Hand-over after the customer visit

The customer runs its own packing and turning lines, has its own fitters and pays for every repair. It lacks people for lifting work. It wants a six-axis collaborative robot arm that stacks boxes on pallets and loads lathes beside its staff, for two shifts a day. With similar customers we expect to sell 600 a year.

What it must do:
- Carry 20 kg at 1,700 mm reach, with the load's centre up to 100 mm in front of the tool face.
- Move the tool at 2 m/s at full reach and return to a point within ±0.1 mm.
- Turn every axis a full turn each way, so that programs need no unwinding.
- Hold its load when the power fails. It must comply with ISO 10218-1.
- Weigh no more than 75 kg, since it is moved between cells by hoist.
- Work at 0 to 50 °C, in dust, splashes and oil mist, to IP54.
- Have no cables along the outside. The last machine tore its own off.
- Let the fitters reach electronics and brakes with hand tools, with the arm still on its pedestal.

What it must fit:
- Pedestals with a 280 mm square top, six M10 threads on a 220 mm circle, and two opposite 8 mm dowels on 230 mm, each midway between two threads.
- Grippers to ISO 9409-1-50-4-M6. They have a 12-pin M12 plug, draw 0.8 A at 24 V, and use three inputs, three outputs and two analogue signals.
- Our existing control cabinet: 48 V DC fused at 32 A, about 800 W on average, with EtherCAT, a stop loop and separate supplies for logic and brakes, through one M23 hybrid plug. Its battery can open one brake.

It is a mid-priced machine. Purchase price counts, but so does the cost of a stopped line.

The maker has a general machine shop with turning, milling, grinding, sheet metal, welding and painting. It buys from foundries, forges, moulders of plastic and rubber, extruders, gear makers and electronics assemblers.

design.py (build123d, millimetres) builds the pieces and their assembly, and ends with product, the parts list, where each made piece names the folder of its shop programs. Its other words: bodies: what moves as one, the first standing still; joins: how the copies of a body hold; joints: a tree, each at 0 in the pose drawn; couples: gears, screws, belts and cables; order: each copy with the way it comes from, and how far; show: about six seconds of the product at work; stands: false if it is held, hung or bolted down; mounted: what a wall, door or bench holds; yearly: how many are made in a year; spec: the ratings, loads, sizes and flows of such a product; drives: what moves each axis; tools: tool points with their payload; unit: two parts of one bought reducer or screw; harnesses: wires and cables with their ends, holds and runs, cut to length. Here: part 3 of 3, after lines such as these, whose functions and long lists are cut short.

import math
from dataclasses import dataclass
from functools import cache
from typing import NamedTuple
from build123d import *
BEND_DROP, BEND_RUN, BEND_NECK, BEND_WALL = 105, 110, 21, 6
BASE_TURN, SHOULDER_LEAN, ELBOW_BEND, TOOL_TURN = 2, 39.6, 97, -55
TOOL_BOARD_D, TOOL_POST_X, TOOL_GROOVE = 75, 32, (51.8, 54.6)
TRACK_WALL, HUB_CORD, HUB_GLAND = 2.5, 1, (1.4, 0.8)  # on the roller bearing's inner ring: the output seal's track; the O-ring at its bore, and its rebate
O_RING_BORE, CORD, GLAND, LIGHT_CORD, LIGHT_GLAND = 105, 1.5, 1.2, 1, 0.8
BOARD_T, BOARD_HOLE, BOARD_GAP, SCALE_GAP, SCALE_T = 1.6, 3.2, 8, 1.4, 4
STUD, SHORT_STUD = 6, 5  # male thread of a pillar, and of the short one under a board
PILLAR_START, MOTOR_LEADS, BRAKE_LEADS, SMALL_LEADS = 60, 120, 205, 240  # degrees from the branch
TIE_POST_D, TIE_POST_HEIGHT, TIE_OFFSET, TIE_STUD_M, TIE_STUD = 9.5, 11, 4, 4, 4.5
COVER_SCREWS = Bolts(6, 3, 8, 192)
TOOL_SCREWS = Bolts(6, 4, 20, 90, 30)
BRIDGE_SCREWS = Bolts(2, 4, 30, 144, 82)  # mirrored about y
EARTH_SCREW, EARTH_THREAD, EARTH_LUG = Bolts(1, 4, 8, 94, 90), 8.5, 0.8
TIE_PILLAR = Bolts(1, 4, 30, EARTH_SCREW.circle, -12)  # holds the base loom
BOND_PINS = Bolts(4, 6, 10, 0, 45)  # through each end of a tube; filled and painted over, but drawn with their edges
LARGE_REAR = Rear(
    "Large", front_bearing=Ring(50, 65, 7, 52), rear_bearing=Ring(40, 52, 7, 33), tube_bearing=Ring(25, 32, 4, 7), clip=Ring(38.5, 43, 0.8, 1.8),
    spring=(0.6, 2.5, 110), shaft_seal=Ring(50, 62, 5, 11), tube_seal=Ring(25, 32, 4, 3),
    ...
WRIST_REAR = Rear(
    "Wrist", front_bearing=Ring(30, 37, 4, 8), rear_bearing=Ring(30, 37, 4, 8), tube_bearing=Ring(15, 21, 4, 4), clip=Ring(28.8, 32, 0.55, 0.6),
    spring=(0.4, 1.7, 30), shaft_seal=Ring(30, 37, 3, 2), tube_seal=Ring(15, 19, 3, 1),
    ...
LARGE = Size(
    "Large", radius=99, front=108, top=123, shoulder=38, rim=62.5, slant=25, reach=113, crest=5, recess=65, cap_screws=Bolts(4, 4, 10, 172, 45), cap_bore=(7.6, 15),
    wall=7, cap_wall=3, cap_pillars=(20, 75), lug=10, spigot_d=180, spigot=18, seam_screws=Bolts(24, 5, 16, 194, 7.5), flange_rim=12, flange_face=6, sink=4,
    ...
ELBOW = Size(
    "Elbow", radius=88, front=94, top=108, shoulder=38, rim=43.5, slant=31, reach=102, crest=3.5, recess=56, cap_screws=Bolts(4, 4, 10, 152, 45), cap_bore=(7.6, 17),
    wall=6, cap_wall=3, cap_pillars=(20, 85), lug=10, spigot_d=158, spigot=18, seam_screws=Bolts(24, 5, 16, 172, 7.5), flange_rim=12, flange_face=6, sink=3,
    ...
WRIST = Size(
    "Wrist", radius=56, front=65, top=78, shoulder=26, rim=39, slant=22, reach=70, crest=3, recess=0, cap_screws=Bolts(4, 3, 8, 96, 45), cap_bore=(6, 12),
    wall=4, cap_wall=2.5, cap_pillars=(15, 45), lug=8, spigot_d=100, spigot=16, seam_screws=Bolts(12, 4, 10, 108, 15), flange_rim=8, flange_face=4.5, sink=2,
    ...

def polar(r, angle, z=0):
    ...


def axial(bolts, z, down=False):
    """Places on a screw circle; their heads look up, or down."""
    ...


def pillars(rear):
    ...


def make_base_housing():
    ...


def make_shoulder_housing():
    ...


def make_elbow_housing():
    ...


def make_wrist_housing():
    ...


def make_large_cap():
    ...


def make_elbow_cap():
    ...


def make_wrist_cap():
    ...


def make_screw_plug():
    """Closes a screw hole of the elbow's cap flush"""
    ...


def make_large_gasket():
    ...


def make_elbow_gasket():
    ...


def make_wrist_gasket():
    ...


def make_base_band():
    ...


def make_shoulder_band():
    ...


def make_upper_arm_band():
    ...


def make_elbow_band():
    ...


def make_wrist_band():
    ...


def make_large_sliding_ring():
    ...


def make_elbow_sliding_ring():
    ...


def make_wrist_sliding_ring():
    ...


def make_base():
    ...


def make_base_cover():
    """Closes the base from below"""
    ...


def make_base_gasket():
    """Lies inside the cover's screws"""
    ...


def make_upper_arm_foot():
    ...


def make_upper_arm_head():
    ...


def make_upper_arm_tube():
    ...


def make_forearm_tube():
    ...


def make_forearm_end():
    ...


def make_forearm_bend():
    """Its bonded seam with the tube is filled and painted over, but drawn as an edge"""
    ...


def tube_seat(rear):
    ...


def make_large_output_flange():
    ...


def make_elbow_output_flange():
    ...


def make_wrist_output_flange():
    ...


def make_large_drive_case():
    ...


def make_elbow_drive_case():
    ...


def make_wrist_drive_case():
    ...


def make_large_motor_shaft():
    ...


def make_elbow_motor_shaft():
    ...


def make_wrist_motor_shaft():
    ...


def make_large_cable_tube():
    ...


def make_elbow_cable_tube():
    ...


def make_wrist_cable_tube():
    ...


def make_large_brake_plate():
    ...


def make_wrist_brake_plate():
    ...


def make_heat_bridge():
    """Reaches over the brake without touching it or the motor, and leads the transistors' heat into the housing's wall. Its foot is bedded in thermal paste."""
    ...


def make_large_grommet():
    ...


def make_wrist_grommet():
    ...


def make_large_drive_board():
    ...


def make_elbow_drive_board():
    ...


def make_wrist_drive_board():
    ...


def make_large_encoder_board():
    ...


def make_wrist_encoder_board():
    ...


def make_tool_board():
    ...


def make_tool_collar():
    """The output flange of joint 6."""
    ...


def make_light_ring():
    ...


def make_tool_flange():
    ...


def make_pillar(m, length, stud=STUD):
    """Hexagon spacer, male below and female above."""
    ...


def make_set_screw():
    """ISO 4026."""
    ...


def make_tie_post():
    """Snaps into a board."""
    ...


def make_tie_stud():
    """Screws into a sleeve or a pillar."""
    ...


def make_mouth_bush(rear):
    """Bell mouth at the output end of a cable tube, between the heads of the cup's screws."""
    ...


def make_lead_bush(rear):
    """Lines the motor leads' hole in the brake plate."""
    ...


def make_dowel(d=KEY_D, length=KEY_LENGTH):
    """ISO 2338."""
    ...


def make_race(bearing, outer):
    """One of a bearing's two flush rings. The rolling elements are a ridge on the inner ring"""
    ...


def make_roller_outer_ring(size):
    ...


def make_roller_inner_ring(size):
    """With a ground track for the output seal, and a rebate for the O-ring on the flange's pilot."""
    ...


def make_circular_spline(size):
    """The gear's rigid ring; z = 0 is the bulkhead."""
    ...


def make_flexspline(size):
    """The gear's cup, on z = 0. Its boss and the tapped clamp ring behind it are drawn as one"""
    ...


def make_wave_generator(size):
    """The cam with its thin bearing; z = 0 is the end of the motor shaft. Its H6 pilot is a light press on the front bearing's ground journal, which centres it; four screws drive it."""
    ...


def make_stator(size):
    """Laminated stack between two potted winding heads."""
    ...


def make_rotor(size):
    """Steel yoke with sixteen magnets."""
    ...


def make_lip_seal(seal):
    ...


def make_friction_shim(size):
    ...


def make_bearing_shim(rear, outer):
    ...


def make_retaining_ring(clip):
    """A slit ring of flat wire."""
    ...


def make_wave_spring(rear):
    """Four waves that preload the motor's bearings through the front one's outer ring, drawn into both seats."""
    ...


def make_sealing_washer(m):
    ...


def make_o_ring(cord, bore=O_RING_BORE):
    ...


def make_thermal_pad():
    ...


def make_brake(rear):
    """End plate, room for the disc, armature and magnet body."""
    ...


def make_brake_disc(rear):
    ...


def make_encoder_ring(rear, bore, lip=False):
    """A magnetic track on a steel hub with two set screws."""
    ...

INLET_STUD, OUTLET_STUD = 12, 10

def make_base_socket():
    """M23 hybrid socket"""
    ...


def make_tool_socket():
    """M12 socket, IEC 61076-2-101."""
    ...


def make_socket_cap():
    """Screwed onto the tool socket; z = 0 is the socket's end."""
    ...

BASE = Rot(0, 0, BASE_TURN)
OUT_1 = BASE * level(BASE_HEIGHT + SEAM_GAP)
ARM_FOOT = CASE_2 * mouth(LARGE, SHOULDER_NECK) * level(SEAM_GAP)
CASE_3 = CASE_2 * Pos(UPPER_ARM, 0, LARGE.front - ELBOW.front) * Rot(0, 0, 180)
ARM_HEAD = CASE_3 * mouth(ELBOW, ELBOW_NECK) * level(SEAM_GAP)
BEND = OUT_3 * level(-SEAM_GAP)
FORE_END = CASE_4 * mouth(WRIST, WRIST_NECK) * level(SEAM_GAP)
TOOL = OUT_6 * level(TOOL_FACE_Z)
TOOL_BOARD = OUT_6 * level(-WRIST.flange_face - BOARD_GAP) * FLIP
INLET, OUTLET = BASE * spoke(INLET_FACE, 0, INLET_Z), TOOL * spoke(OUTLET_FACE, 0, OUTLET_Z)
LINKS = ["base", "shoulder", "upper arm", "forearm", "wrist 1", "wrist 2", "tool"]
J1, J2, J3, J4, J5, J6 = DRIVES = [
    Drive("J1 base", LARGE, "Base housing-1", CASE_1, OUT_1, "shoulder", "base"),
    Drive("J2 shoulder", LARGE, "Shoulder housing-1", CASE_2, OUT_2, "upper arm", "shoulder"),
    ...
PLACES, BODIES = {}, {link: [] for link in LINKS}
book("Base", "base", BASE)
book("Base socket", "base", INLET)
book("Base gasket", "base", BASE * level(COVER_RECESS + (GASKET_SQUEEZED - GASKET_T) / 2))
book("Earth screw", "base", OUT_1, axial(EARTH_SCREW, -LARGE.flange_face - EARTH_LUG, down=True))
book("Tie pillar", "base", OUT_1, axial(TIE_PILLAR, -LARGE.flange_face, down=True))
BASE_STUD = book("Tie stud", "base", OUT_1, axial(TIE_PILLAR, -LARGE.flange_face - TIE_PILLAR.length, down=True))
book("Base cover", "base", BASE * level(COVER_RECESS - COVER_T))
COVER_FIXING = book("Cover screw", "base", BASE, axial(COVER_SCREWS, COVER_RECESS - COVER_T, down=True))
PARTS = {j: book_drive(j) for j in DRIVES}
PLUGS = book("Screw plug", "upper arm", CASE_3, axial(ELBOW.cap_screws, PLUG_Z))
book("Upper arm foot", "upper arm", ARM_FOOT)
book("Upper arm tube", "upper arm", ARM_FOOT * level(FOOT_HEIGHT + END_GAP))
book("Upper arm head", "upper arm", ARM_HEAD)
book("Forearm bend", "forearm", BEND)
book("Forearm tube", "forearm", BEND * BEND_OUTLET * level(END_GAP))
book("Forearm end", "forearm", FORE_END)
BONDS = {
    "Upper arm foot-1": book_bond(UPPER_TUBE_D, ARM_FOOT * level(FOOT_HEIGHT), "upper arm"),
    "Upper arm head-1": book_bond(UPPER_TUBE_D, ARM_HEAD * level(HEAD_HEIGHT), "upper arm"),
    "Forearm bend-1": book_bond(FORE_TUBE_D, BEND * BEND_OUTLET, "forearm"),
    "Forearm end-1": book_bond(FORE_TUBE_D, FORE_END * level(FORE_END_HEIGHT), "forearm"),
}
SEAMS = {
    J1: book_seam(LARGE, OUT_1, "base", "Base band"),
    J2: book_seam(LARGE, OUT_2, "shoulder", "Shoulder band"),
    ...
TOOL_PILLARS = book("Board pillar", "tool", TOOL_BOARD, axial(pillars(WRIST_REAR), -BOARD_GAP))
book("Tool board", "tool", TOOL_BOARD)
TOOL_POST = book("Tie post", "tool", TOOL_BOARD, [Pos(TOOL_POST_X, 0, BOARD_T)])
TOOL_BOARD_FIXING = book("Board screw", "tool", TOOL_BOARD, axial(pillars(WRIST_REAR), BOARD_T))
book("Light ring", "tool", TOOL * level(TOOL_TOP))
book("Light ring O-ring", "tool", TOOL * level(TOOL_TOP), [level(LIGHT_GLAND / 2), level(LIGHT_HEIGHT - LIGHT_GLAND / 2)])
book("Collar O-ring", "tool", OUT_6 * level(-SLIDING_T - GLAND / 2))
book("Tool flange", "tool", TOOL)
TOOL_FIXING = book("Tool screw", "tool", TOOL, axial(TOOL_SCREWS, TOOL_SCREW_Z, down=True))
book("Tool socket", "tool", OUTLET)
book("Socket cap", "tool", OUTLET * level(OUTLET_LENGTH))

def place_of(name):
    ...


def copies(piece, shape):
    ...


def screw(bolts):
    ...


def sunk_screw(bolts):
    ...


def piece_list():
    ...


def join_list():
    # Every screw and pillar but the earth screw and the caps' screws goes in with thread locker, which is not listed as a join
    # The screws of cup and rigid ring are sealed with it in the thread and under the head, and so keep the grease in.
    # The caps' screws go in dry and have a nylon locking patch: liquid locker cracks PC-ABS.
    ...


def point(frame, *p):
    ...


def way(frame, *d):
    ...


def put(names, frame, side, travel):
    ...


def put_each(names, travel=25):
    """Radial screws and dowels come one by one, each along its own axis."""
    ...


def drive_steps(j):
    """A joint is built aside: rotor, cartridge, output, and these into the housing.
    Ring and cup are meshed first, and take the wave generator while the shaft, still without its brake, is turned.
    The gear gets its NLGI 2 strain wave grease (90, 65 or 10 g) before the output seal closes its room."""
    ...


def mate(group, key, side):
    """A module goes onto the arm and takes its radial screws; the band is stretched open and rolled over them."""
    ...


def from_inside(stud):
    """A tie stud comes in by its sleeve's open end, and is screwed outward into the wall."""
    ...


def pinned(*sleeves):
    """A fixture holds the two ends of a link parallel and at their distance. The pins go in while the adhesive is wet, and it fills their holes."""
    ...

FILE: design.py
def order_list():
    steps = [step for j in DRIVES for step in drive_steps(j)]
    steps += [{"group": sleeve[:-2].lower(), "steps": [{"put": [sleeve]}, from_inside(*bond["stud"])]} for sleeve, bond in BONDS.items()]
    steps += [
        {"group": "upper arm", "steps": [{"put": ["Upper arm tube-1"]}, put(["@upper arm foot"], ARM_FOOT, -1, 60), put(["@upper arm head"], ARM_HEAD, -1, 60),
                                         *pinned("Upper arm foot-1", "Upper arm head-1"), *put_each(SEAMS["foot"]["dowel"] + SEAMS["head"]["dowel"])]},
        {"group": "forearm", "steps": [{"put": ["Forearm tube-1"]}, put(["@forearm bend"], FORE_END, 1, 60), put(["@forearm end"], FORE_END, -1, 60),
                                       *pinned("Forearm bend-1", "Forearm end-1"), *put_each(SEAMS["end"]["dowel"])]},
        {"group": "tool flange", "steps": [{"put": ["Tool flange-1"]}, *[put([name], TOOL, 1, 20) for name in ("Light ring O-ring-1", "Light ring-1", "Light ring O-ring-2")],
                                           *put_each(["Tool socket-1", "Socket cap-1"])]},
        {"put": ["Base-1"]}, *put_each(["Base socket-1"], 50),
        *mate(J1.name, J1, 1), *[put([name], BASE, -1, 80) for name in ("Tie pillar-1", *BASE_STUD, "Earth screw-1")],
        *mate(J2.name, J2, 1), *mate("upper arm", "foot", 1), *mate(J3.name, "head", -1), *mate("forearm", J3, -1),
        *mate(J4.name, "end", -1), *mate(J5.name, J4, -1), *mate(J6.name, J5, -1),
        *[put(names, TOOL, -1, 70) for names in (TOOL_PILLARS, ["Tool board-1"], TOOL_POST, TOOL_BOARD_FIXING, ["@tool flange"], TOOL_FIXING)],
    ]
    steps += [put(PARTS[j]["grommet"], j.case, 1, 15) for j in DRIVES]
    steps += [put(names, j.case, 1, 130) for j in DRIVES for names in ([f"@{j.name} lid"], PARTS[j]["sealing washer"], PARTS[j]["cap screw"])]
    return steps + [put(PLUGS, CASE_3, 1, 25), put(["Base gasket-1"], BASE, -1, 20), put(["Base cover-1"], BASE, -1, 20), put(COVER_FIXING, BASE, -1, 20)]


# ================================================================ wiring
class Feed(NamedTuple):
    """Like wires side by side that share the current of one pole or phase."""
    ways: int
    wire: str


MAIN_FUSE, WRIST_FUSE = 32, 15  # amps
TRUNK, BRANCH = Feed(4, "AWG16 flex PTFE"), Feed(3, "AWG20 flex PTFE")  # up to the elbow, and behind it
BUS_PAIRS = ((("TXP", "RXP", 1, 3, "yellow"), ("TXN", "RXN", 2, 4, "orange")), (("RXP", "TXP", 3, 1, "white"), ("RXN", "TXN", 4, 2, "blue")))

CONTROL_WIRE, BUS_WIRE = "AWG24 flex PTFE", "AWG28 flex PTFE twisted pair"  # the pairs have a lay of 12 and no jacket
LOGIC_CORES = (("+48V_LOGIC", "bus", 5, "brown", 1),)  # net, plug, pin, colour, amps
STOP_CORES = (("STOP_FEED", "stop", 1, "grey", 0.02), ("STOP_RETURN", "stop", 2, "pink", 0.02), ("+48V_BRAKE", "stop", 3, "violet", 1.2))
LOOM_SOCKETS = {"in": {"power": "J1", "bus": "J3", "stop": "J9"}, "out": {"power": "J2", "bus": "J4", "stop": "J10"}}
ENCODER_CORES = (("+5V", "red"), ("GND", "black"), ("MA1", "yellow"), ("SLO1", "green"), ("MA2", "white"), ("SLO2", "blue"))
TOOL_CORES = (("+24V", "brown"), ("GND", "blue"), ("DO1", "white"), ("DO2", "green"), ("DO3", "pink"), ("DI1", "yellow"), ("DI2", "black"), ("DI3", "grey"),
              ("AI1", "red"), ("AI2", "violet"))
MOTOR_WIRE = {LARGE: Feed(2, "AWG12 flex PTFE"), ELBOW: Feed(2, "AWG14 flex PTFE"), WRIST: Feed(1, "AWG20 silicone")}
TIE_Z = BOARD_T + TIE_POST_HEIGHT - 3
# Through a joint the wires lie loose, without braid, and each twists by itself: AWG16 bears 1,710 degrees a metre, AWG20 2,550, the thinner ones more.
# They run straight along the axis from the grommet's tie to so far beyond the output face. The tie is closed with the joint at mid-travel.
ON_AXIS = {J1: 42, J2: 58, J3: 100, J4: 32, J5: 32, J6: 30}


def socket(j, ref):
    return {"board": PARTS[j]["drive board"][0], "ref": ref}


def stud_tie(stud, rear, turn=0):
    """A loom tied beside the waist of a stud."""
    frame = place_of(stud[0]) * Rot(0, 0, turn)
    return {"tie": stud[0], "at": point(frame, 0, TIE_POST_D / 2 + rear.loom_d / 2, TIE_Z - BOARD_T), "along": way(frame, 1, 0, 0)}


def loom_side(j, side, by_tube, after):
    """A loom at one joint: its three plugs, its tie on the drive board, and its way out, by the cable tube or by the branch.
    The plugs pass a cable tube one after another; then the slit grommet goes round the wires."""
    s, r = j.size, j.size.rear
    if by_tube:
        after = holder = PARTS[j]["grommet"][0]
        at, path = (0, 0, s.board_z + r.grommet - 3.5), [(0, 0, z) for z in (s.reader_z, s.brake_z, s.wall_z, 0, -ON_AXIS[j])]
    else:
        holder, beside = PARTS[j]["tie post"][0], (r.sleeve_d / 2 + s.radius) / 2 - 3
        at = (r.loom_notch + r.loom_d / 2 + 0.3, 0, s.board_z + TIE_Z)
        path = [(beside, 0, s.motor_scale_z), (beside, 0, s.front + 24), *[(beside + 16, 0, s.front + 2)] * (j in (J2, J3))]
    tie = {"tie": holder, "at": point(j.case, *at), "along": way(j.case, 0, 0, 1), "after": after}
    plugs = {f"{plug} {side}": socket(j, ref) | {"keyed": f"label {side.upper()}", "after": after} for plug, ref in LOOM_SOCKETS[side].items()}
    return plugs, tie, [point(j.case, *p) for p in path]


def tails(plugs, hold, lengths):
    return [[plug, length, hold] for plug, length in zip(plugs, lengths)]


def power_wires(feed, amps, rail="+48V"):
    poles = [("GND", "black")] * feed.ways + [(rail, "red")] * feed.ways
    return [[net, f"power out.{pin}", f"power in.{pin}", f"{feed.wire} {colour}", round(amps / feed.ways, 1)] for pin, (net, colour) in enumerate(poles, 1)]


def control_wires(cores=LOGIC_CORES + STOP_CORES):
    """The two bus pairs, and these cores."""
    return ([[f"OUT_{a}>IN_{b}", f"bus out.{i}", f"bus in.{k}", f"{BUS_WIRE} {colour}", 0.05] for pair in BUS_PAIRS for a, b, i, k, colour in pair]
            + [[net, f"{plug} out.{pin}", f"{plug} in.{pin}", f"{CONTROL_WIRE} {colour}", amps] for net, plug, pin, colour, amps in cores])


def loom(name, after, start, end, wires, lengths, studs=(), bend=()):
    """Drive rail, logic rail, both stop channels and two EtherCAT pairs from one board to the next. It comes finished and tested, and is laid while its seams are open.
    lengths: the tails at the start, each stretch of the trunk, the tails at the end. Only what lies still in an arm tube is braided."""
    (outs, first, leave), (ins, second, arrive), (before, trunk, behind) = start, end, lengths
    runs = [["first", trunk[0], *leave, *bend, *(["near sleeve"] if studs else [*arrive[::-1], "second"])]]
    if studs:
        runs += [{"via": ["near sleeve", trunk[1], "far sleeve"], "cover": "braid"}, ["far sleeve", trunk[2], *arrive[::-1], "second"]]
    return {"name": name, "after": after, "ends": outs | ins, "holds": {"first": first, "second": second, **dict(zip(("near sleeve", "far sleeve"), studs))},
            "runs": tails(outs, "first", before) + runs + tails(ins, "second", behind), "wires": wires + control_wires()}


def base_loom(trunk, behind, earth_lead):
    """The base socket's leads: data pins 1 to 4, signal pins 5 to 8, two leads on each power pin, and the earth."""
    plugs, tie, arrive = loom_side(J1, "in", True, "Earth screw-1")
    wires = [[net, f"inlet.{pin}", *rest] for pin, (net, _, *rest) in enumerate(control_wires() + power_wires(TRUNK, MAIN_FUSE), 1)]
    wires.append(["PE", f"inlet.{len(wires) + 1}", "earth.1", "AWG12 flex PTFE green-yellow"])
    stud = OUT_1 * axial(EARTH_SCREW, -LARGE.flange_face, down=True)[0]
    earth = {"on": "Earth screw-1", "by": f"ring M{EARTH_SCREW.m}", "at": point(stud, 0, 0, 0), "out": way(BASE, 1, -0.2, 0), "row": way(stud, 0, 0, 1)}
    return {"name": "Base loom", "after": "Earth screw-1", "holds": {"stud": stud_tie(BASE_STUD, LARGE_REAR, 180 + TIE_PILLAR.start), "tie": tie}, "wires": wires,
            "ends": {"inlet": {"on": "Base socket-1", "by": "lead", "at": point(INLET, 0, 0, -INLET_STUD), "out": way(INLET, 0, 0, -1)}, **plugs, "earth": earth},
            "runs": [["inlet", trunk[0], "stud"], ["stud", trunk[1], *arrive[::-1], "tie"], *tails(plugs, "tie", behind), ["inlet", earth_lead, "earth"]]}


def tool_loom(before, trunk, behind):
    """Bus and logic rail for the tool board; the return comes from the last drive's power socket."""
    after = TOOL_BOARD_FIXING[-1]
    plugs, first, leave = loom_side(J6, "out", True, after)
    del plugs["stop out"]
    second = {"tie": TOOL_POST[0], "at": point(TOOL_BOARD, TOOL_POST_X - TIE_OFFSET - 1.8, 0, TIE_Z), "along": way(TOOL_BOARD, 0, 1, 0)}
    return {"name": "Tool loom", "after": after, "ends": {**plugs, "bus in": {"board": "Tool board-1", "ref": "J3"}}, "holds": {"first": first, "second": second},
            "runs": [*tails(plugs, "first", before), ["first", trunk, *leave, point(TOOL_BOARD, 14, -18, 20), "second"], ["second", behind, "bus in"]],
            "wires": control_wires(LOGIC_CORES) + [["GND", "power out.1", "bus in.6", f"{CONTROL_WIRE} black", 1]]}


def joint_leads(j, lengths):
    """Motor and thermistor, brake and encoder leads of one joint."""
    s, r, p, feed = j.size, j.size.rear, PARTS[j], MOTOR_WIRE[j.size]
    motor = {"on": p["stator"][0], "by": "lead", "at": point(j.case, *polar(r.pillar_r, MOTOR_LEADS, s.stator_z + s.stator.width)), "out": way(j.case, 0, 0, 1)}
    brake = {"on": p["brake"][0], "by": "lead", "at": point(j.case, *polar(r.brake.d / 2, BRAKE_LEADS, s.brake_z + 0.7 * r.brake.width)),
             "out": way(j.case, *polar(1, BRAKE_LEADS))}
    threaded = {"fitted_in_place": True}  # the housings go on once the leads are through the brake plate

    def leads(name, unit, ref, cores, *runs):
        return {"name": f"{j.name} {name}", "after": p["board screw"][-1], "ends": {"unit": unit, "drive": socket(j, ref)}, "runs": list(runs),
                "wires": [[net, f"unit.{pin}", f"drive.{pin}", wire, amps] for pin, (net, wire, amps) in enumerate(cores, 1)]}

    phases = [(net, f"{feed.wire} {colour}", s.amps / feed.ways) for net, colour in zip("UVW", ("yellow", "green", "blue"))] * feed.ways
    winding = leads("motor leads", motor, "J5", phases, ["unit", lengths[0], "fork", lengths[1], "drive"], ["fork", lengths[2], "thermistor"])
    winding["ends"] |= {"drive": socket(j, "J5") | threaded, "thermistor": socket(j, "J8") | threaded}
    winding["holds"] = {"fork": {"at": point(j.case, *polar(r.pillar_r, MOTOR_LEADS, s.board_z + 8)), "along": way(j.case, 0, 0, 1)}}
    winding["wires"] += [[net, f"unit.{len(phases) + pin}", f"thermistor.{pin}", "AWG28 PTFE white", 0.01] for pin, net in enumerate(("WINDING", "GND"), 1)]
    return [winding,
            leads("brake leads", brake, "J6", [("+48V_BRAKE", "AWG26 PTFE red", 0.3), ("BRAKE", "AWG26 PTFE black", 0.3)],
                  ["unit", lengths[3], point(j.case, *polar(r.plate_d / 2 + 4, BRAKE_LEADS, s.board_z)), "drive"]),
            leads("encoder cable", {"board": p["encoder board"][0], "ref": "J1"}, "J7", [(net, f"AWG28 PTFE {colour}", 0.15) for net, colour in ENCODER_CORES],
                  ["unit", lengths[4], "drive"])]


def harness_list():
    def closed(seam):
        return SEAMS[seam]["band"][0]

    def leave(j, seam):
        return loom_side(j, "out", j not in (J1, J2), closed(seam))

    def arrive(j, seam):
        return loom_side(j, "in", j is J2, closed(seam))

    def studs(rear, *sleeves):
        return [stud_tie(BONDS[sleeve]["stud"], rear, turn) for sleeve, turn in zip(sleeves, (180, 0))]

    own = {LARGE: (55, 54, 29, 55, 35), ELBOW: (55, 50, 29, 55, 35), WRIST: (45, 32, 15, 50, 28)}
    large_in, large_out, wrist_in, wrist_out = (56, 45, 60), (53, 65, 55), (31, 25, 40), (34, 25, 21)  # tails to the power, bus and stop plugs
    wrist = (wrist_out, (225,), wrist_in)
    return [
        base_loom((45, 303), large_in, 105),
        loom("Shoulder loom", closed(J1), leave(J1, J1), arrive(J2, J2), power_wires(TRUNK, MAIN_FUSE), (large_out, (366,), large_in)),
        loom("Upper arm loom", *SEAMS["head"]["dowel"], leave(J2, "foot"), arrive(J3, "head"), power_wires(TRUNK, MAIN_FUSE),
             (large_out, (188, 513, 170), (46, 55, 40)), studs(LARGE_REAR, "Upper arm foot-1", "Upper arm head-1")),
        loom("Forearm loom", *SEAMS["end"]["dowel"], leave(J3, J3), arrive(J4, "end"), power_wires(BRANCH, WRIST_FUSE, "+48V_WRIST>+48V"),
             ((60, 60, 70), (430, 535, 130), wrist_in), studs(WRIST_REAR, "Forearm bend-1", "Forearm end-1"), [point(BEND, 35, 0, -BEND_DROP - 20)]),
        loom("Wrist 1 loom", closed("end"), leave(J4, "end"), arrive(J5, J4), power_wires(BRANCH, 12), wrist),
        loom("Wrist 2 loom", closed(J4), leave(J5, J4), arrive(J6, J5), power_wires(BRANCH, 6), wrist),
        tool_loom(wrist_out, 208, 38),
        {"name": "Tool socket leads", "after": TOOL_BOARD_FIXING[-1],
         "ends": {"board": {"board": "Tool board-1", "ref": "J2"},
                  "socket": {"on": "Tool socket-1", "by": "lead", "at": point(OUTLET, 0, 0, -OUTLET_STUD), "out": way(OUTLET, 0, 0, -1)}},
         "runs": [["board", 95, "socket"]],
         "wires": [[net, f"board.{pin}", f"socket.{pin}", f"AWG28 silicone {colour}", 1 if pin < 3 else 0.2] for pin, (net, colour) in enumerate(TOOL_CORES, 1)]},
        *[harness for j in DRIVES for harness in joint_leads(j, own[j.size])],
    ]


if __name__ == "__main__":
    assembly = Compound(children=[
        *copies("Base", make_base()),  # Base
        *copies("Base cover", make_base_cover()),  # Base cover
        *copies("Base gasket", make_base_gasket()),  # Base gasket
        *copies("Base socket", make_base_socket()),  # Base socket
        *copies("Cover screw", sunk_screw(COVER_SCREWS)),  # Cover screw
        *copies("Base housing", make_base_housing()),  # Base housing
        *copies("Shoulder housing", make_shoulder_housing()),  # Shoulder housing
        *copies("Elbow housing", make_elbow_housing()),  # Elbow housing
        *copies("Wrist housing", make_wrist_housing()),  # Wrist housing
        *copies("Upper arm foot", make_upper_arm_foot()),  # Upper arm foot
        *copies("Upper arm tube", make_upper_arm_tube()),  # Upper arm tube
        *copies("Upper arm head", make_upper_arm_head()),  # Upper arm head
        *copies("Forearm bend", make_forearm_bend()),  # Forearm bend
        *copies("Forearm tube", make_forearm_tube()),  # Forearm tube
        *copies("Forearm end", make_forearm_end()),  # Forearm end
        *copies("Base band", make_base_band()),  # Base band
        *copies("Shoulder band", make_shoulder_band()),  # Shoulder band
        *copies("Collar band", make_base_band()),  # Collar band
        *copies("Upper arm band", make_upper_arm_band()),  # Upper arm band
        *copies("Elbow band", make_elbow_band()),  # Elbow band
        *copies("Wrist band", make_wrist_band()),  # Wrist band
        *copies("Earth screw", screw(EARTH_SCREW)),  # Earth screw
        *copies("Seam dowel", make_dowel()),  # Seam dowel
        *copies("Case dowel", make_dowel()),  # Case dowel
        *copies("Bond pin", make_dowel(BOND_PINS.m, BOND_PINS.length)),  # Bond pin
        *copies("Set screw", make_set_screw()),  # Set screw
        *copies("Tie stud", make_tie_stud()),  # Tie stud
        *copies("Tie pillar", make_pillar(TIE_PILLAR.m, TIE_PILLAR.length)),  # Tie pillar
        *copies("Large cap", make_large_cap()),  # Large cap
        *copies("Large gasket", make_large_gasket()),  # Large gasket
        *copies("Large sliding ring", make_large_sliding_ring()),  # Large sliding ring
        *copies("Large output flange", make_large_output_flange()),  # Large output flange
        *copies("Large drive case", make_large_drive_case()),  # Large drive case
        *copies("Large motor shaft", make_large_motor_shaft()),  # Large motor shaft
        *copies("Large cable tube", make_large_cable_tube()),  # Large cable tube
        *copies("Large drive board", make_large_drive_board()),  # Large drive board
        *copies("Large roller bearing outer ring", make_roller_outer_ring(LARGE)),  # Large roller bearing outer ring
        *copies("Large roller bearing inner ring", make_roller_inner_ring(LARGE)),  # Large roller bearing inner ring
        *copies("Large output seal", make_lip_seal(LARGE.output_seal)),  # Large output seal
        *copies("Large hub O-ring", make_o_ring(HUB_CORD, LARGE.bearing.bore)),  # Large hub O-ring
        *copies("Large circular spline", make_circular_spline(LARGE)),  # Large circular spline
        *copies("Large flexspline", make_flexspline(LARGE)),  # Large flexspline
        *copies("Large friction shim", make_friction_shim(LARGE)),  # Large friction shim
        *copies("Large wave generator", make_wave_generator(LARGE)),  # Large wave generator
        *copies("Large stator", make_stator(LARGE)),  # Large stator
        *copies("Large rotor", make_rotor(LARGE)),  # Large rotor
        *copies("Large bearing screw", screw(LARGE.bearing_screws)),  # Large bearing screw
        *copies("Large flange screw", screw(LARGE.flange_screws)),  # Large flange screw
        *copies("Large cup screw", screw(LARGE.cup_screws)),  # Large cup screw
        *copies("Large spline screw", screw(LARGE.ring_screws)),  # Large spline screw
        *copies("Large long cap pillar", make_pillar(LARGE.cap_screws.m, LARGE.cap_pillars[1])),  # Large long cap pillar
        *copies("Elbow cap", make_elbow_cap()),  # Elbow cap
        *copies("Elbow gasket", make_elbow_gasket()),  # Elbow gasket
        *copies("Elbow sliding ring", make_elbow_sliding_ring()),  # Elbow sliding ring
        *copies("Elbow output flange", make_elbow_output_flange()),  # Elbow output flange
        *copies("Elbow drive case", make_elbow_drive_case()),  # Elbow drive case
        *copies("Elbow motor shaft", make_elbow_motor_shaft()),  # Elbow motor shaft
        *copies("Elbow cable tube", make_elbow_cable_tube()),  # Elbow cable tube
        *copies("Elbow drive board", make_elbow_drive_board()),  # Elbow drive board
        *copies("Elbow roller bearing outer ring", make_roller_outer_ring(ELBOW)),  # Elbow roller bearing outer ring
        *copies("Elbow roller bearing inner ring", make_roller_inner_ring(ELBOW)),  # Elbow roller bearing inner ring
        *copies("Elbow output seal", make_lip_seal(ELBOW.output_seal)),  # Elbow output seal
        *copies("Elbow hub O-ring", make_o_ring(HUB_CORD, ELBOW.bearing.bore)),  # Elbow hub O-ring
        *copies("Elbow circular spline", make_circular_spline(ELBOW)),  # Elbow circular spline
        *copies("Elbow flexspline", make_flexspline(ELBOW)),  # Elbow flexspline
        *copies("Elbow friction shim", make_friction_shim(ELBOW)),  # Elbow friction shim
        *copies("Elbow wave generator", make_wave_generator(ELBOW)),  # Elbow wave generator
        *copies("Elbow stator", make_stator(ELBOW)),  # Elbow stator
        *copies("Elbow rotor", make_rotor(ELBOW)),  # Elbow rotor
        *copies("Elbow bearing screw", screw(ELBOW.bearing_screws)),  # Elbow bearing screw
        *copies("Elbow flange screw", screw(ELBOW.flange_screws)),  # Elbow flange screw
        *copies("Elbow cup screw", screw(ELBOW.cup_screws)),  # Elbow cup screw
        *copies("Elbow spline screw", screw(ELBOW.ring_screws)),  # Elbow spline screw
        *copies("Elbow long cap pillar", make_pillar(ELBOW.cap_screws.m, ELBOW.cap_pillars[1])),  # Elbow long cap pillar
        *copies("Wrist cap", make_wrist_cap()),  # Wrist cap
        *copies("Wrist gasket", make_wrist_gasket()),  # Wrist gasket
        *copies("Wrist sliding ring", make_wrist_sliding_ring()),  # Wrist sliding ring
        *copies("Wrist output flange", make_wrist_output_flange()),  # Wrist output flange
        *copies("Wrist drive case", make_wrist_drive_case()),  # Wrist drive case
        *copies("Wrist motor shaft", make_wrist_motor_shaft()),  # Wrist motor shaft
        *copies("Wrist cable tube", make_wrist_cable_tube()),  # Wrist cable tube
        *copies("Wrist drive board", make_wrist_drive_board()),  # Wrist drive board
        *copies("Wrist roller bearing outer ring", make_roller_outer_ring(WRIST)),  # Wrist roller bearing outer ring
        *copies("Wrist roller bearing inner ring", make_roller_inner_ring(WRIST)),  # Wrist roller bearing inner ring
        *copies("Wrist output seal", make_lip_seal(WRIST.output_seal)),  # Wrist output seal
        *copies("Wrist hub O-ring", make_o_ring(HUB_CORD, WRIST.bearing.bore)),  # Wrist hub O-ring
        *copies("Wrist circular spline", make_circular_spline(WRIST)),  # Wrist circular spline
        *copies("Wrist flexspline", make_flexspline(WRIST)),  # Wrist flexspline
        *copies("Wrist friction shim", make_friction_shim(WRIST)),  # Wrist friction shim
        *copies("Wrist wave generator", make_wave_generator(WRIST)),  # Wrist wave generator
        *copies("Wrist stator", make_stator(WRIST)),  # Wrist stator
        *copies("Wrist rotor", make_rotor(WRIST)),  # Wrist rotor
        *copies("Wrist bearing screw", screw(WRIST.bearing_screws)),  # Wrist bearing screw
        *copies("Wrist flange screw", screw(WRIST.flange_screws)),  # Wrist flange screw
        *copies("Wrist cup screw", screw(WRIST.cup_screws)),  # Wrist cup screw
        *copies("Wrist spline screw", screw(WRIST.ring_screws)),  # Wrist spline screw
        *copies("Wrist long cap pillar", make_pillar(WRIST.cap_screws.m, WRIST.cap_pillars[1])),  # Wrist long cap pillar
        *copies("Large brake plate", make_large_brake_plate()),  # Large brake plate
        *copies("Large encoder board", make_large_encoder_board()),  # Large encoder board
        *copies("Large front bearing outer ring", make_race(LARGE_REAR.front_bearing, True)),  # Large front bearing outer ring
        *copies("Large front bearing inner ring", make_race(LARGE_REAR.front_bearing, False)),  # Large front bearing inner ring
        *copies("Large rear bearing outer ring", make_race(LARGE_REAR.rear_bearing, True)),  # Large rear bearing outer ring
        *copies("Large rear bearing inner ring", make_race(LARGE_REAR.rear_bearing, False)),  # Large rear bearing inner ring
        *copies("Large shaft seal", make_lip_seal(LARGE_REAR.shaft_seal)),  # Large shaft seal
        *copies("Large tube seal", make_lip_seal(LARGE_REAR.tube_seal)),  # Large tube seal
        *copies("Large wave spring", make_wave_spring(LARGE_REAR)),  # Large wave spring
        *copies("Large outer shim", make_bearing_shim(LARGE_REAR, True)),  # Large outer shim
        *copies("Large inner shim", make_bearing_shim(LARGE_REAR, False)),  # Large inner shim
        *copies("Large grommet", make_large_grommet()),  # Large grommet
        *copies("Large retaining ring", make_retaining_ring(LARGE_REAR.clip)),  # Large retaining ring
        *copies("Large tube bearing outer ring", make_race(LARGE_REAR.tube_bearing, True)),  # Large tube bearing outer ring
        *copies("Large tube bearing inner ring", make_race(LARGE_REAR.tube_bearing, False)),  # Large tube bearing inner ring
        *copies("Large mouth bush", make_mouth_bush(LARGE_REAR)),  # Large mouth bush
        *copies("Large sealing washer", make_sealing_washer(LARGE.cap_screws.m)),  # Large sealing washer
        *copies("Large lead bush", make_lead_bush(LARGE_REAR)),  # Large lead bush
        *copies("Large brake", make_brake(LARGE_REAR)),  # Large brake
        *copies("Large brake disc", make_brake_disc(LARGE_REAR)),  # Large brake disc
        *copies("Large motor encoder ring", make_encoder_ring(LARGE_REAR, LARGE_REAR.scale_seat)),  # Large motor encoder ring
        *copies("Large output encoder ring", make_encoder_ring(LARGE_REAR, tube_seat(LARGE_REAR))),  # Large output encoder ring
        *copies("Large encoder pillar", make_pillar(3, LARGE_REAR.pillar)),  # Large encoder pillar
        *copies("Large short cap pillar", make_pillar(LARGE.cap_screws.m, LARGE.cap_pillars[0])),  # Large short cap pillar
        *copies("Large generator screw", screw(LARGE_REAR.wave_screws)),  # Large generator screw
        *copies("Large plate screw", sunk_screw(LARGE_REAR.plate_screws)),  # Large plate screw
        *copies("Large brake screw", screw(LARGE_REAR.brake_screws)),  # Large brake screw
        *copies("Large cap screw", screw(LARGE.cap_screws)),  # Large cap screw
        *copies("Large seam screw", sunk_screw(LARGE.seam_screws)),  # Large seam screw
        *copies("Wrist brake plate", make_wrist_brake_plate()),  # Wrist brake plate
        *copies("Wrist encoder board", make_wrist_encoder_board()),  # Wrist encoder board
        *copies("Wrist front bearing outer ring", make_race(WRIST_REAR.front_bearing, True)),  # Wrist front bearing outer ring
        *copies("Wrist front bearing inner ring", make_race(WRIST_REAR.front_bearing, False)),  # Wrist front bearing inner ring
        *copies("Wrist rear bearing outer ring", make_race(WRIST_REAR.rear_bearing, True)),  # Wrist rear bearing outer ring
        *copies("Wrist rear bearing inner ring", make_race(WRIST_REAR.rear_bearing, False)),  # Wrist rear bearing inner ring
        *copies("Wrist shaft seal", make_lip_seal(WRIST_REAR.shaft_seal)),  # Wrist shaft seal
        *copies("Wrist tube seal", make_lip_seal(WRIST_REAR.tube_seal)),  # Wrist tube seal
        *copies("Wrist wave spring", make_wave_spring(WRIST_REAR)),  # Wrist wave spring
        *copies("Wrist outer shim", make_bearing_shim(WRIST_REAR, True)),  # Wrist outer shim
        *copies("Wrist inner shim", make_bearing_shim(WRIST_REAR, False)),  # Wrist inner shim
        *copies("Wrist grommet", make_wrist_grommet()),  # Wrist grommet
        *copies("Wrist retaining ring", make_retaining_ring(WRIST_REAR.clip)),  # Wrist retaining ring
        *copies("Wrist tube bearing outer ring", make_race(WRIST_REAR.tube_bearing, True)),  # Wrist tube bearing outer ring
        *copies("Wrist tube bearing inner ring", make_race(WRIST_REAR.tube_bearing, False)),  # Wrist tube bearing inner ring
        *copies("Wrist mouth bush", make_mouth_bush(WRIST_REAR)),  # Wrist mouth bush
        *copies("Wrist sealing washer", make_sealing_washer(WRIST.cap_screws.m)),  # Wrist sealing washer
        *copies("Wrist lead bush", make_lead_bush(WRIST_REAR)),  # Wrist lead bush
        *copies("Wrist brake", make_brake(WRIST_REAR)),  # Wrist brake
        *copies("Wrist brake disc", make_brake_disc(WRIST_REAR)),  # Wrist brake disc
        *copies("Wrist motor encoder ring", make_encoder_ring(WRIST_REAR, WRIST_REAR.scale_seat, lip=True)),  # Wrist motor encoder ring
        *copies("Wrist output encoder ring", make_encoder_ring(WRIST_REAR, tube_seat(WRIST_REAR))),  # Wrist output encoder ring
        *copies("Wrist encoder pillar", make_pillar(3, WRIST_REAR.pillar)),  # Wrist encoder pillar
        *copies("Wrist short cap pillar", make_pillar(WRIST.cap_screws.m, WRIST.cap_pillars[0])),  # Wrist short cap pillar
        *copies("Wrist generator screw", screw(WRIST_REAR.wave_screws)),  # Wrist generator screw
        *copies("Wrist plate screw", sunk_screw(WRIST_REAR.plate_screws)),  # Wrist plate screw
        *copies("Wrist brake screw", screw(WRIST_REAR.brake_screws)),  # Wrist brake screw
        *copies("Wrist cap screw", screw(WRIST.cap_screws)),  # Wrist cap screw
        *copies("Wrist seam screw", sunk_screw(WRIST.seam_screws)),  # Wrist seam screw
        *copies("Board pillar", make_pillar(3, BOARD_GAP, SHORT_STUD)),  # Board pillar
        *copies("Board screw", screw(pillars(WRIST_REAR))),  # Board screw
        *copies("Bridge screw", screw(BRIDGE_SCREWS)),  # Bridge screw
        *copies("Light ring O-ring", make_o_ring(LIGHT_CORD)),  # Light ring O-ring
        *copies("Collar O-ring", make_o_ring(CORD)),  # Collar O-ring
        *copies("Heat bridge", make_heat_bridge()),  # Heat bridge
        *copies("Thermal pad", make_thermal_pad()),  # Thermal pad
        *copies("Tie post", make_tie_post()),  # Tie post
        *copies("Screw plug", make_screw_plug()),  # Screw plug
        *copies("Tool collar", make_tool_collar()),  # Tool collar
        *copies("Light ring", make_light_ring()),  # Light ring
        *copies("Tool board", make_tool_board()),  # Tool board
        *copies("Tool flange", make_tool_flange()),  # Tool flange
        *copies("Tool socket", make_tool_socket()),  # Tool socket
        *copies("Socket cap", make_socket_cap()),  # Socket cap
        *copies("Tool screw", screw(TOOL_SCREWS)),  # Tool screw
    ])

product = {
    "name": "Six-axis collaborative robot arm, 20 kg, 1,700 mm",
    "yearly": 600,
    "pieces": piece_list(),
    "bodies": BODIES,
    "joins": join_list(),
    # The controller keeps the links off each other and off the floor.
    "joints": [{"name": j.name, "type": "hinge", "on": on, "moves": moves, "at": point(j.case, 0, 0, j.size.sink + j.size.bearing.width / 2),
                "axis": way(j.case, 0, 0, 1), "range": [-360 - drawn, 360 - drawn]}
               for j, on, moves, drawn in zip(DRIVES, LINKS, LINKS[1:], (0, SHOULDER_LEAN, ELBOW_BEND, 0, 0, 0))]
    + [{"name": f"{j.name} rotor", "type": "hinge", "on": j.case_body, "moves": f"{j.name} rotor", "at": point(j.case, 0, 0, j.size.motor_z),
        "axis": way(j.case, 0, 0, 1)} for j in DRIVES],
    # The cup turns against the motor. At joints 1 and 2 the cup stands and the housing moves, so the sign turns round.
    "couples": [{"follows": f"{j.name} rotor", "drive": j.name, "ratio": j.size.ratio * (1 if j in (J1, J2) else -1),
                 "between": PARTS[j]["wave generator"] + PARTS[j]["flexspline"], "unit": True} for j in DRIVES],
    # Rated: motor torque x ratio x 0.75. Peak: within the gear's repeated peak torque, at 1.5, 2.2 and 1.7 times the motor's rated current.
    # The motors are shut in and uncooled: each gives its rated torque with about 16 kPa at its air gap.
    "drives": [{"joint": j.name, "by": PARTS[j]["stator"] + PARTS[j]["rotor"], "rated": j.size.rated, "peak": j.size.peak, "speed": j.size.speed, "brake": True}
               for j in DRIVES],
    "tools": [{"on": "Tool flange-1", "at": point(TOOL, 0, 0, 0), "payload_kg": 20}],
    # Rails: three of 48 V and the stop loop come from the cabinet through the base socket, and go from drive board to drive board.
    #   Drive rail (J1 in, J2 out): only the bridges. 32 A slow fuse, 1.5 kW without end and 60 A for the seconds of a lift; four AWG16 a pole carry 38 A.
    #     A 15 A fuse on the elbow's board guards the three AWG20 a pole (16 A) behind it.
    #   Logic rail (pin 5 of J3 in and J4 out), 2 A fuse: each drive board makes 12 V from it, and of that 5 V for the encoders and 3.3 V for controller and bus chip.
    #     The tool board makes 24 V, 1 A for the M12 socket and the light ring, and 3.3 V.
    #   Brake rail (pin 3 of J9 in and J10 out), 2 A fuse: 12 V for the gate drivers, and the coils, by a low-side switch at J6 that holds them at half voltage.
    #   Stop loop (pins 1 and 2 of J9 and J10), 13 mA: an optocoupler on each drive board, with a return of its own.
    #   The earth wire ends on a screw of its own in the base.
    # Motors: three half bridges of the joint's drive board, at J5 (30, 21 or 6 A; 45, 47 or 10 A for 2 s); the winding's thermistor at J8.
    #   The large bridge loses 15 W at 30 A, and stands 27 K over its housing. A second thermistor beside it stops the arm at 100 C.
    # Encoders: two read heads on the encoder board, by one cable to J7. The cabinet keeps the count of turns while the brakes are shut.
    # Bus: EtherCAT in two twisted pairs with a transformer at each end, pins 1 to 4 of J3 and J4.
    # Braking energy goes back along the drive rail to the cabinet's shunt, which lies on the arm's side of the contactors and cuts in at 54 V;
    #   a clamp diode guards each drive board.
    # The stop button is on the pendant. Once the arm has slowed, a two-channel safety relay opens both poles of the stop loop, the brake rail,
    #   and two contactors in the drive rail. Each of the three takes the torque off. The dead rail closes the brakes, and so does each board's
    #   own switch. Only the logic rail stays on, in another plug.
    #   Test pulses of 0.5 ms on each pole of the loop find a cross-feed. Each controller reads loop and brake rail back; one that stays live bars the restart.
    # To free someone, a hold-to-run button on the cabinet feeds the logic and brake rails from a battery and opens one chosen brake. With the loop open,
    #   gates on the board hold all three lower transistors on, and a brake opens only while their drivers are enabled.
    #   The shorted windings let the fully loaded tool sink at about 0.1 m/s.
    "harnesses": harness_list(),
    "order": order_list(),
    "show": [{"move": {j.name: angle for j, angle in zip(DRIVES, pose)}, "seconds": seconds} for *pose, seconds in (
        (0, 14, -21, -7, 0, 0, 0.8),
        (0, -22, -8, -30, 0, 90, 1),
        (110, -12, -30, -42, 0, 180, 1.6),
        (110, 8, -35, -27, 0, 180, 0.7),
        (45, -25, -15, 35, 60, -180, 2.2),
        (0, 0, 0, 0, 0, 0, 1.2))],
    "stands": False,
    "mounted": ["Base-1"],
    "spec": {"grams": 64000, "volts": 48, "watts": 800, "ip": 54, "mates": [["Tool flange-1", "PCD 50"], ["Base-1", "PCD 220"]]},
}
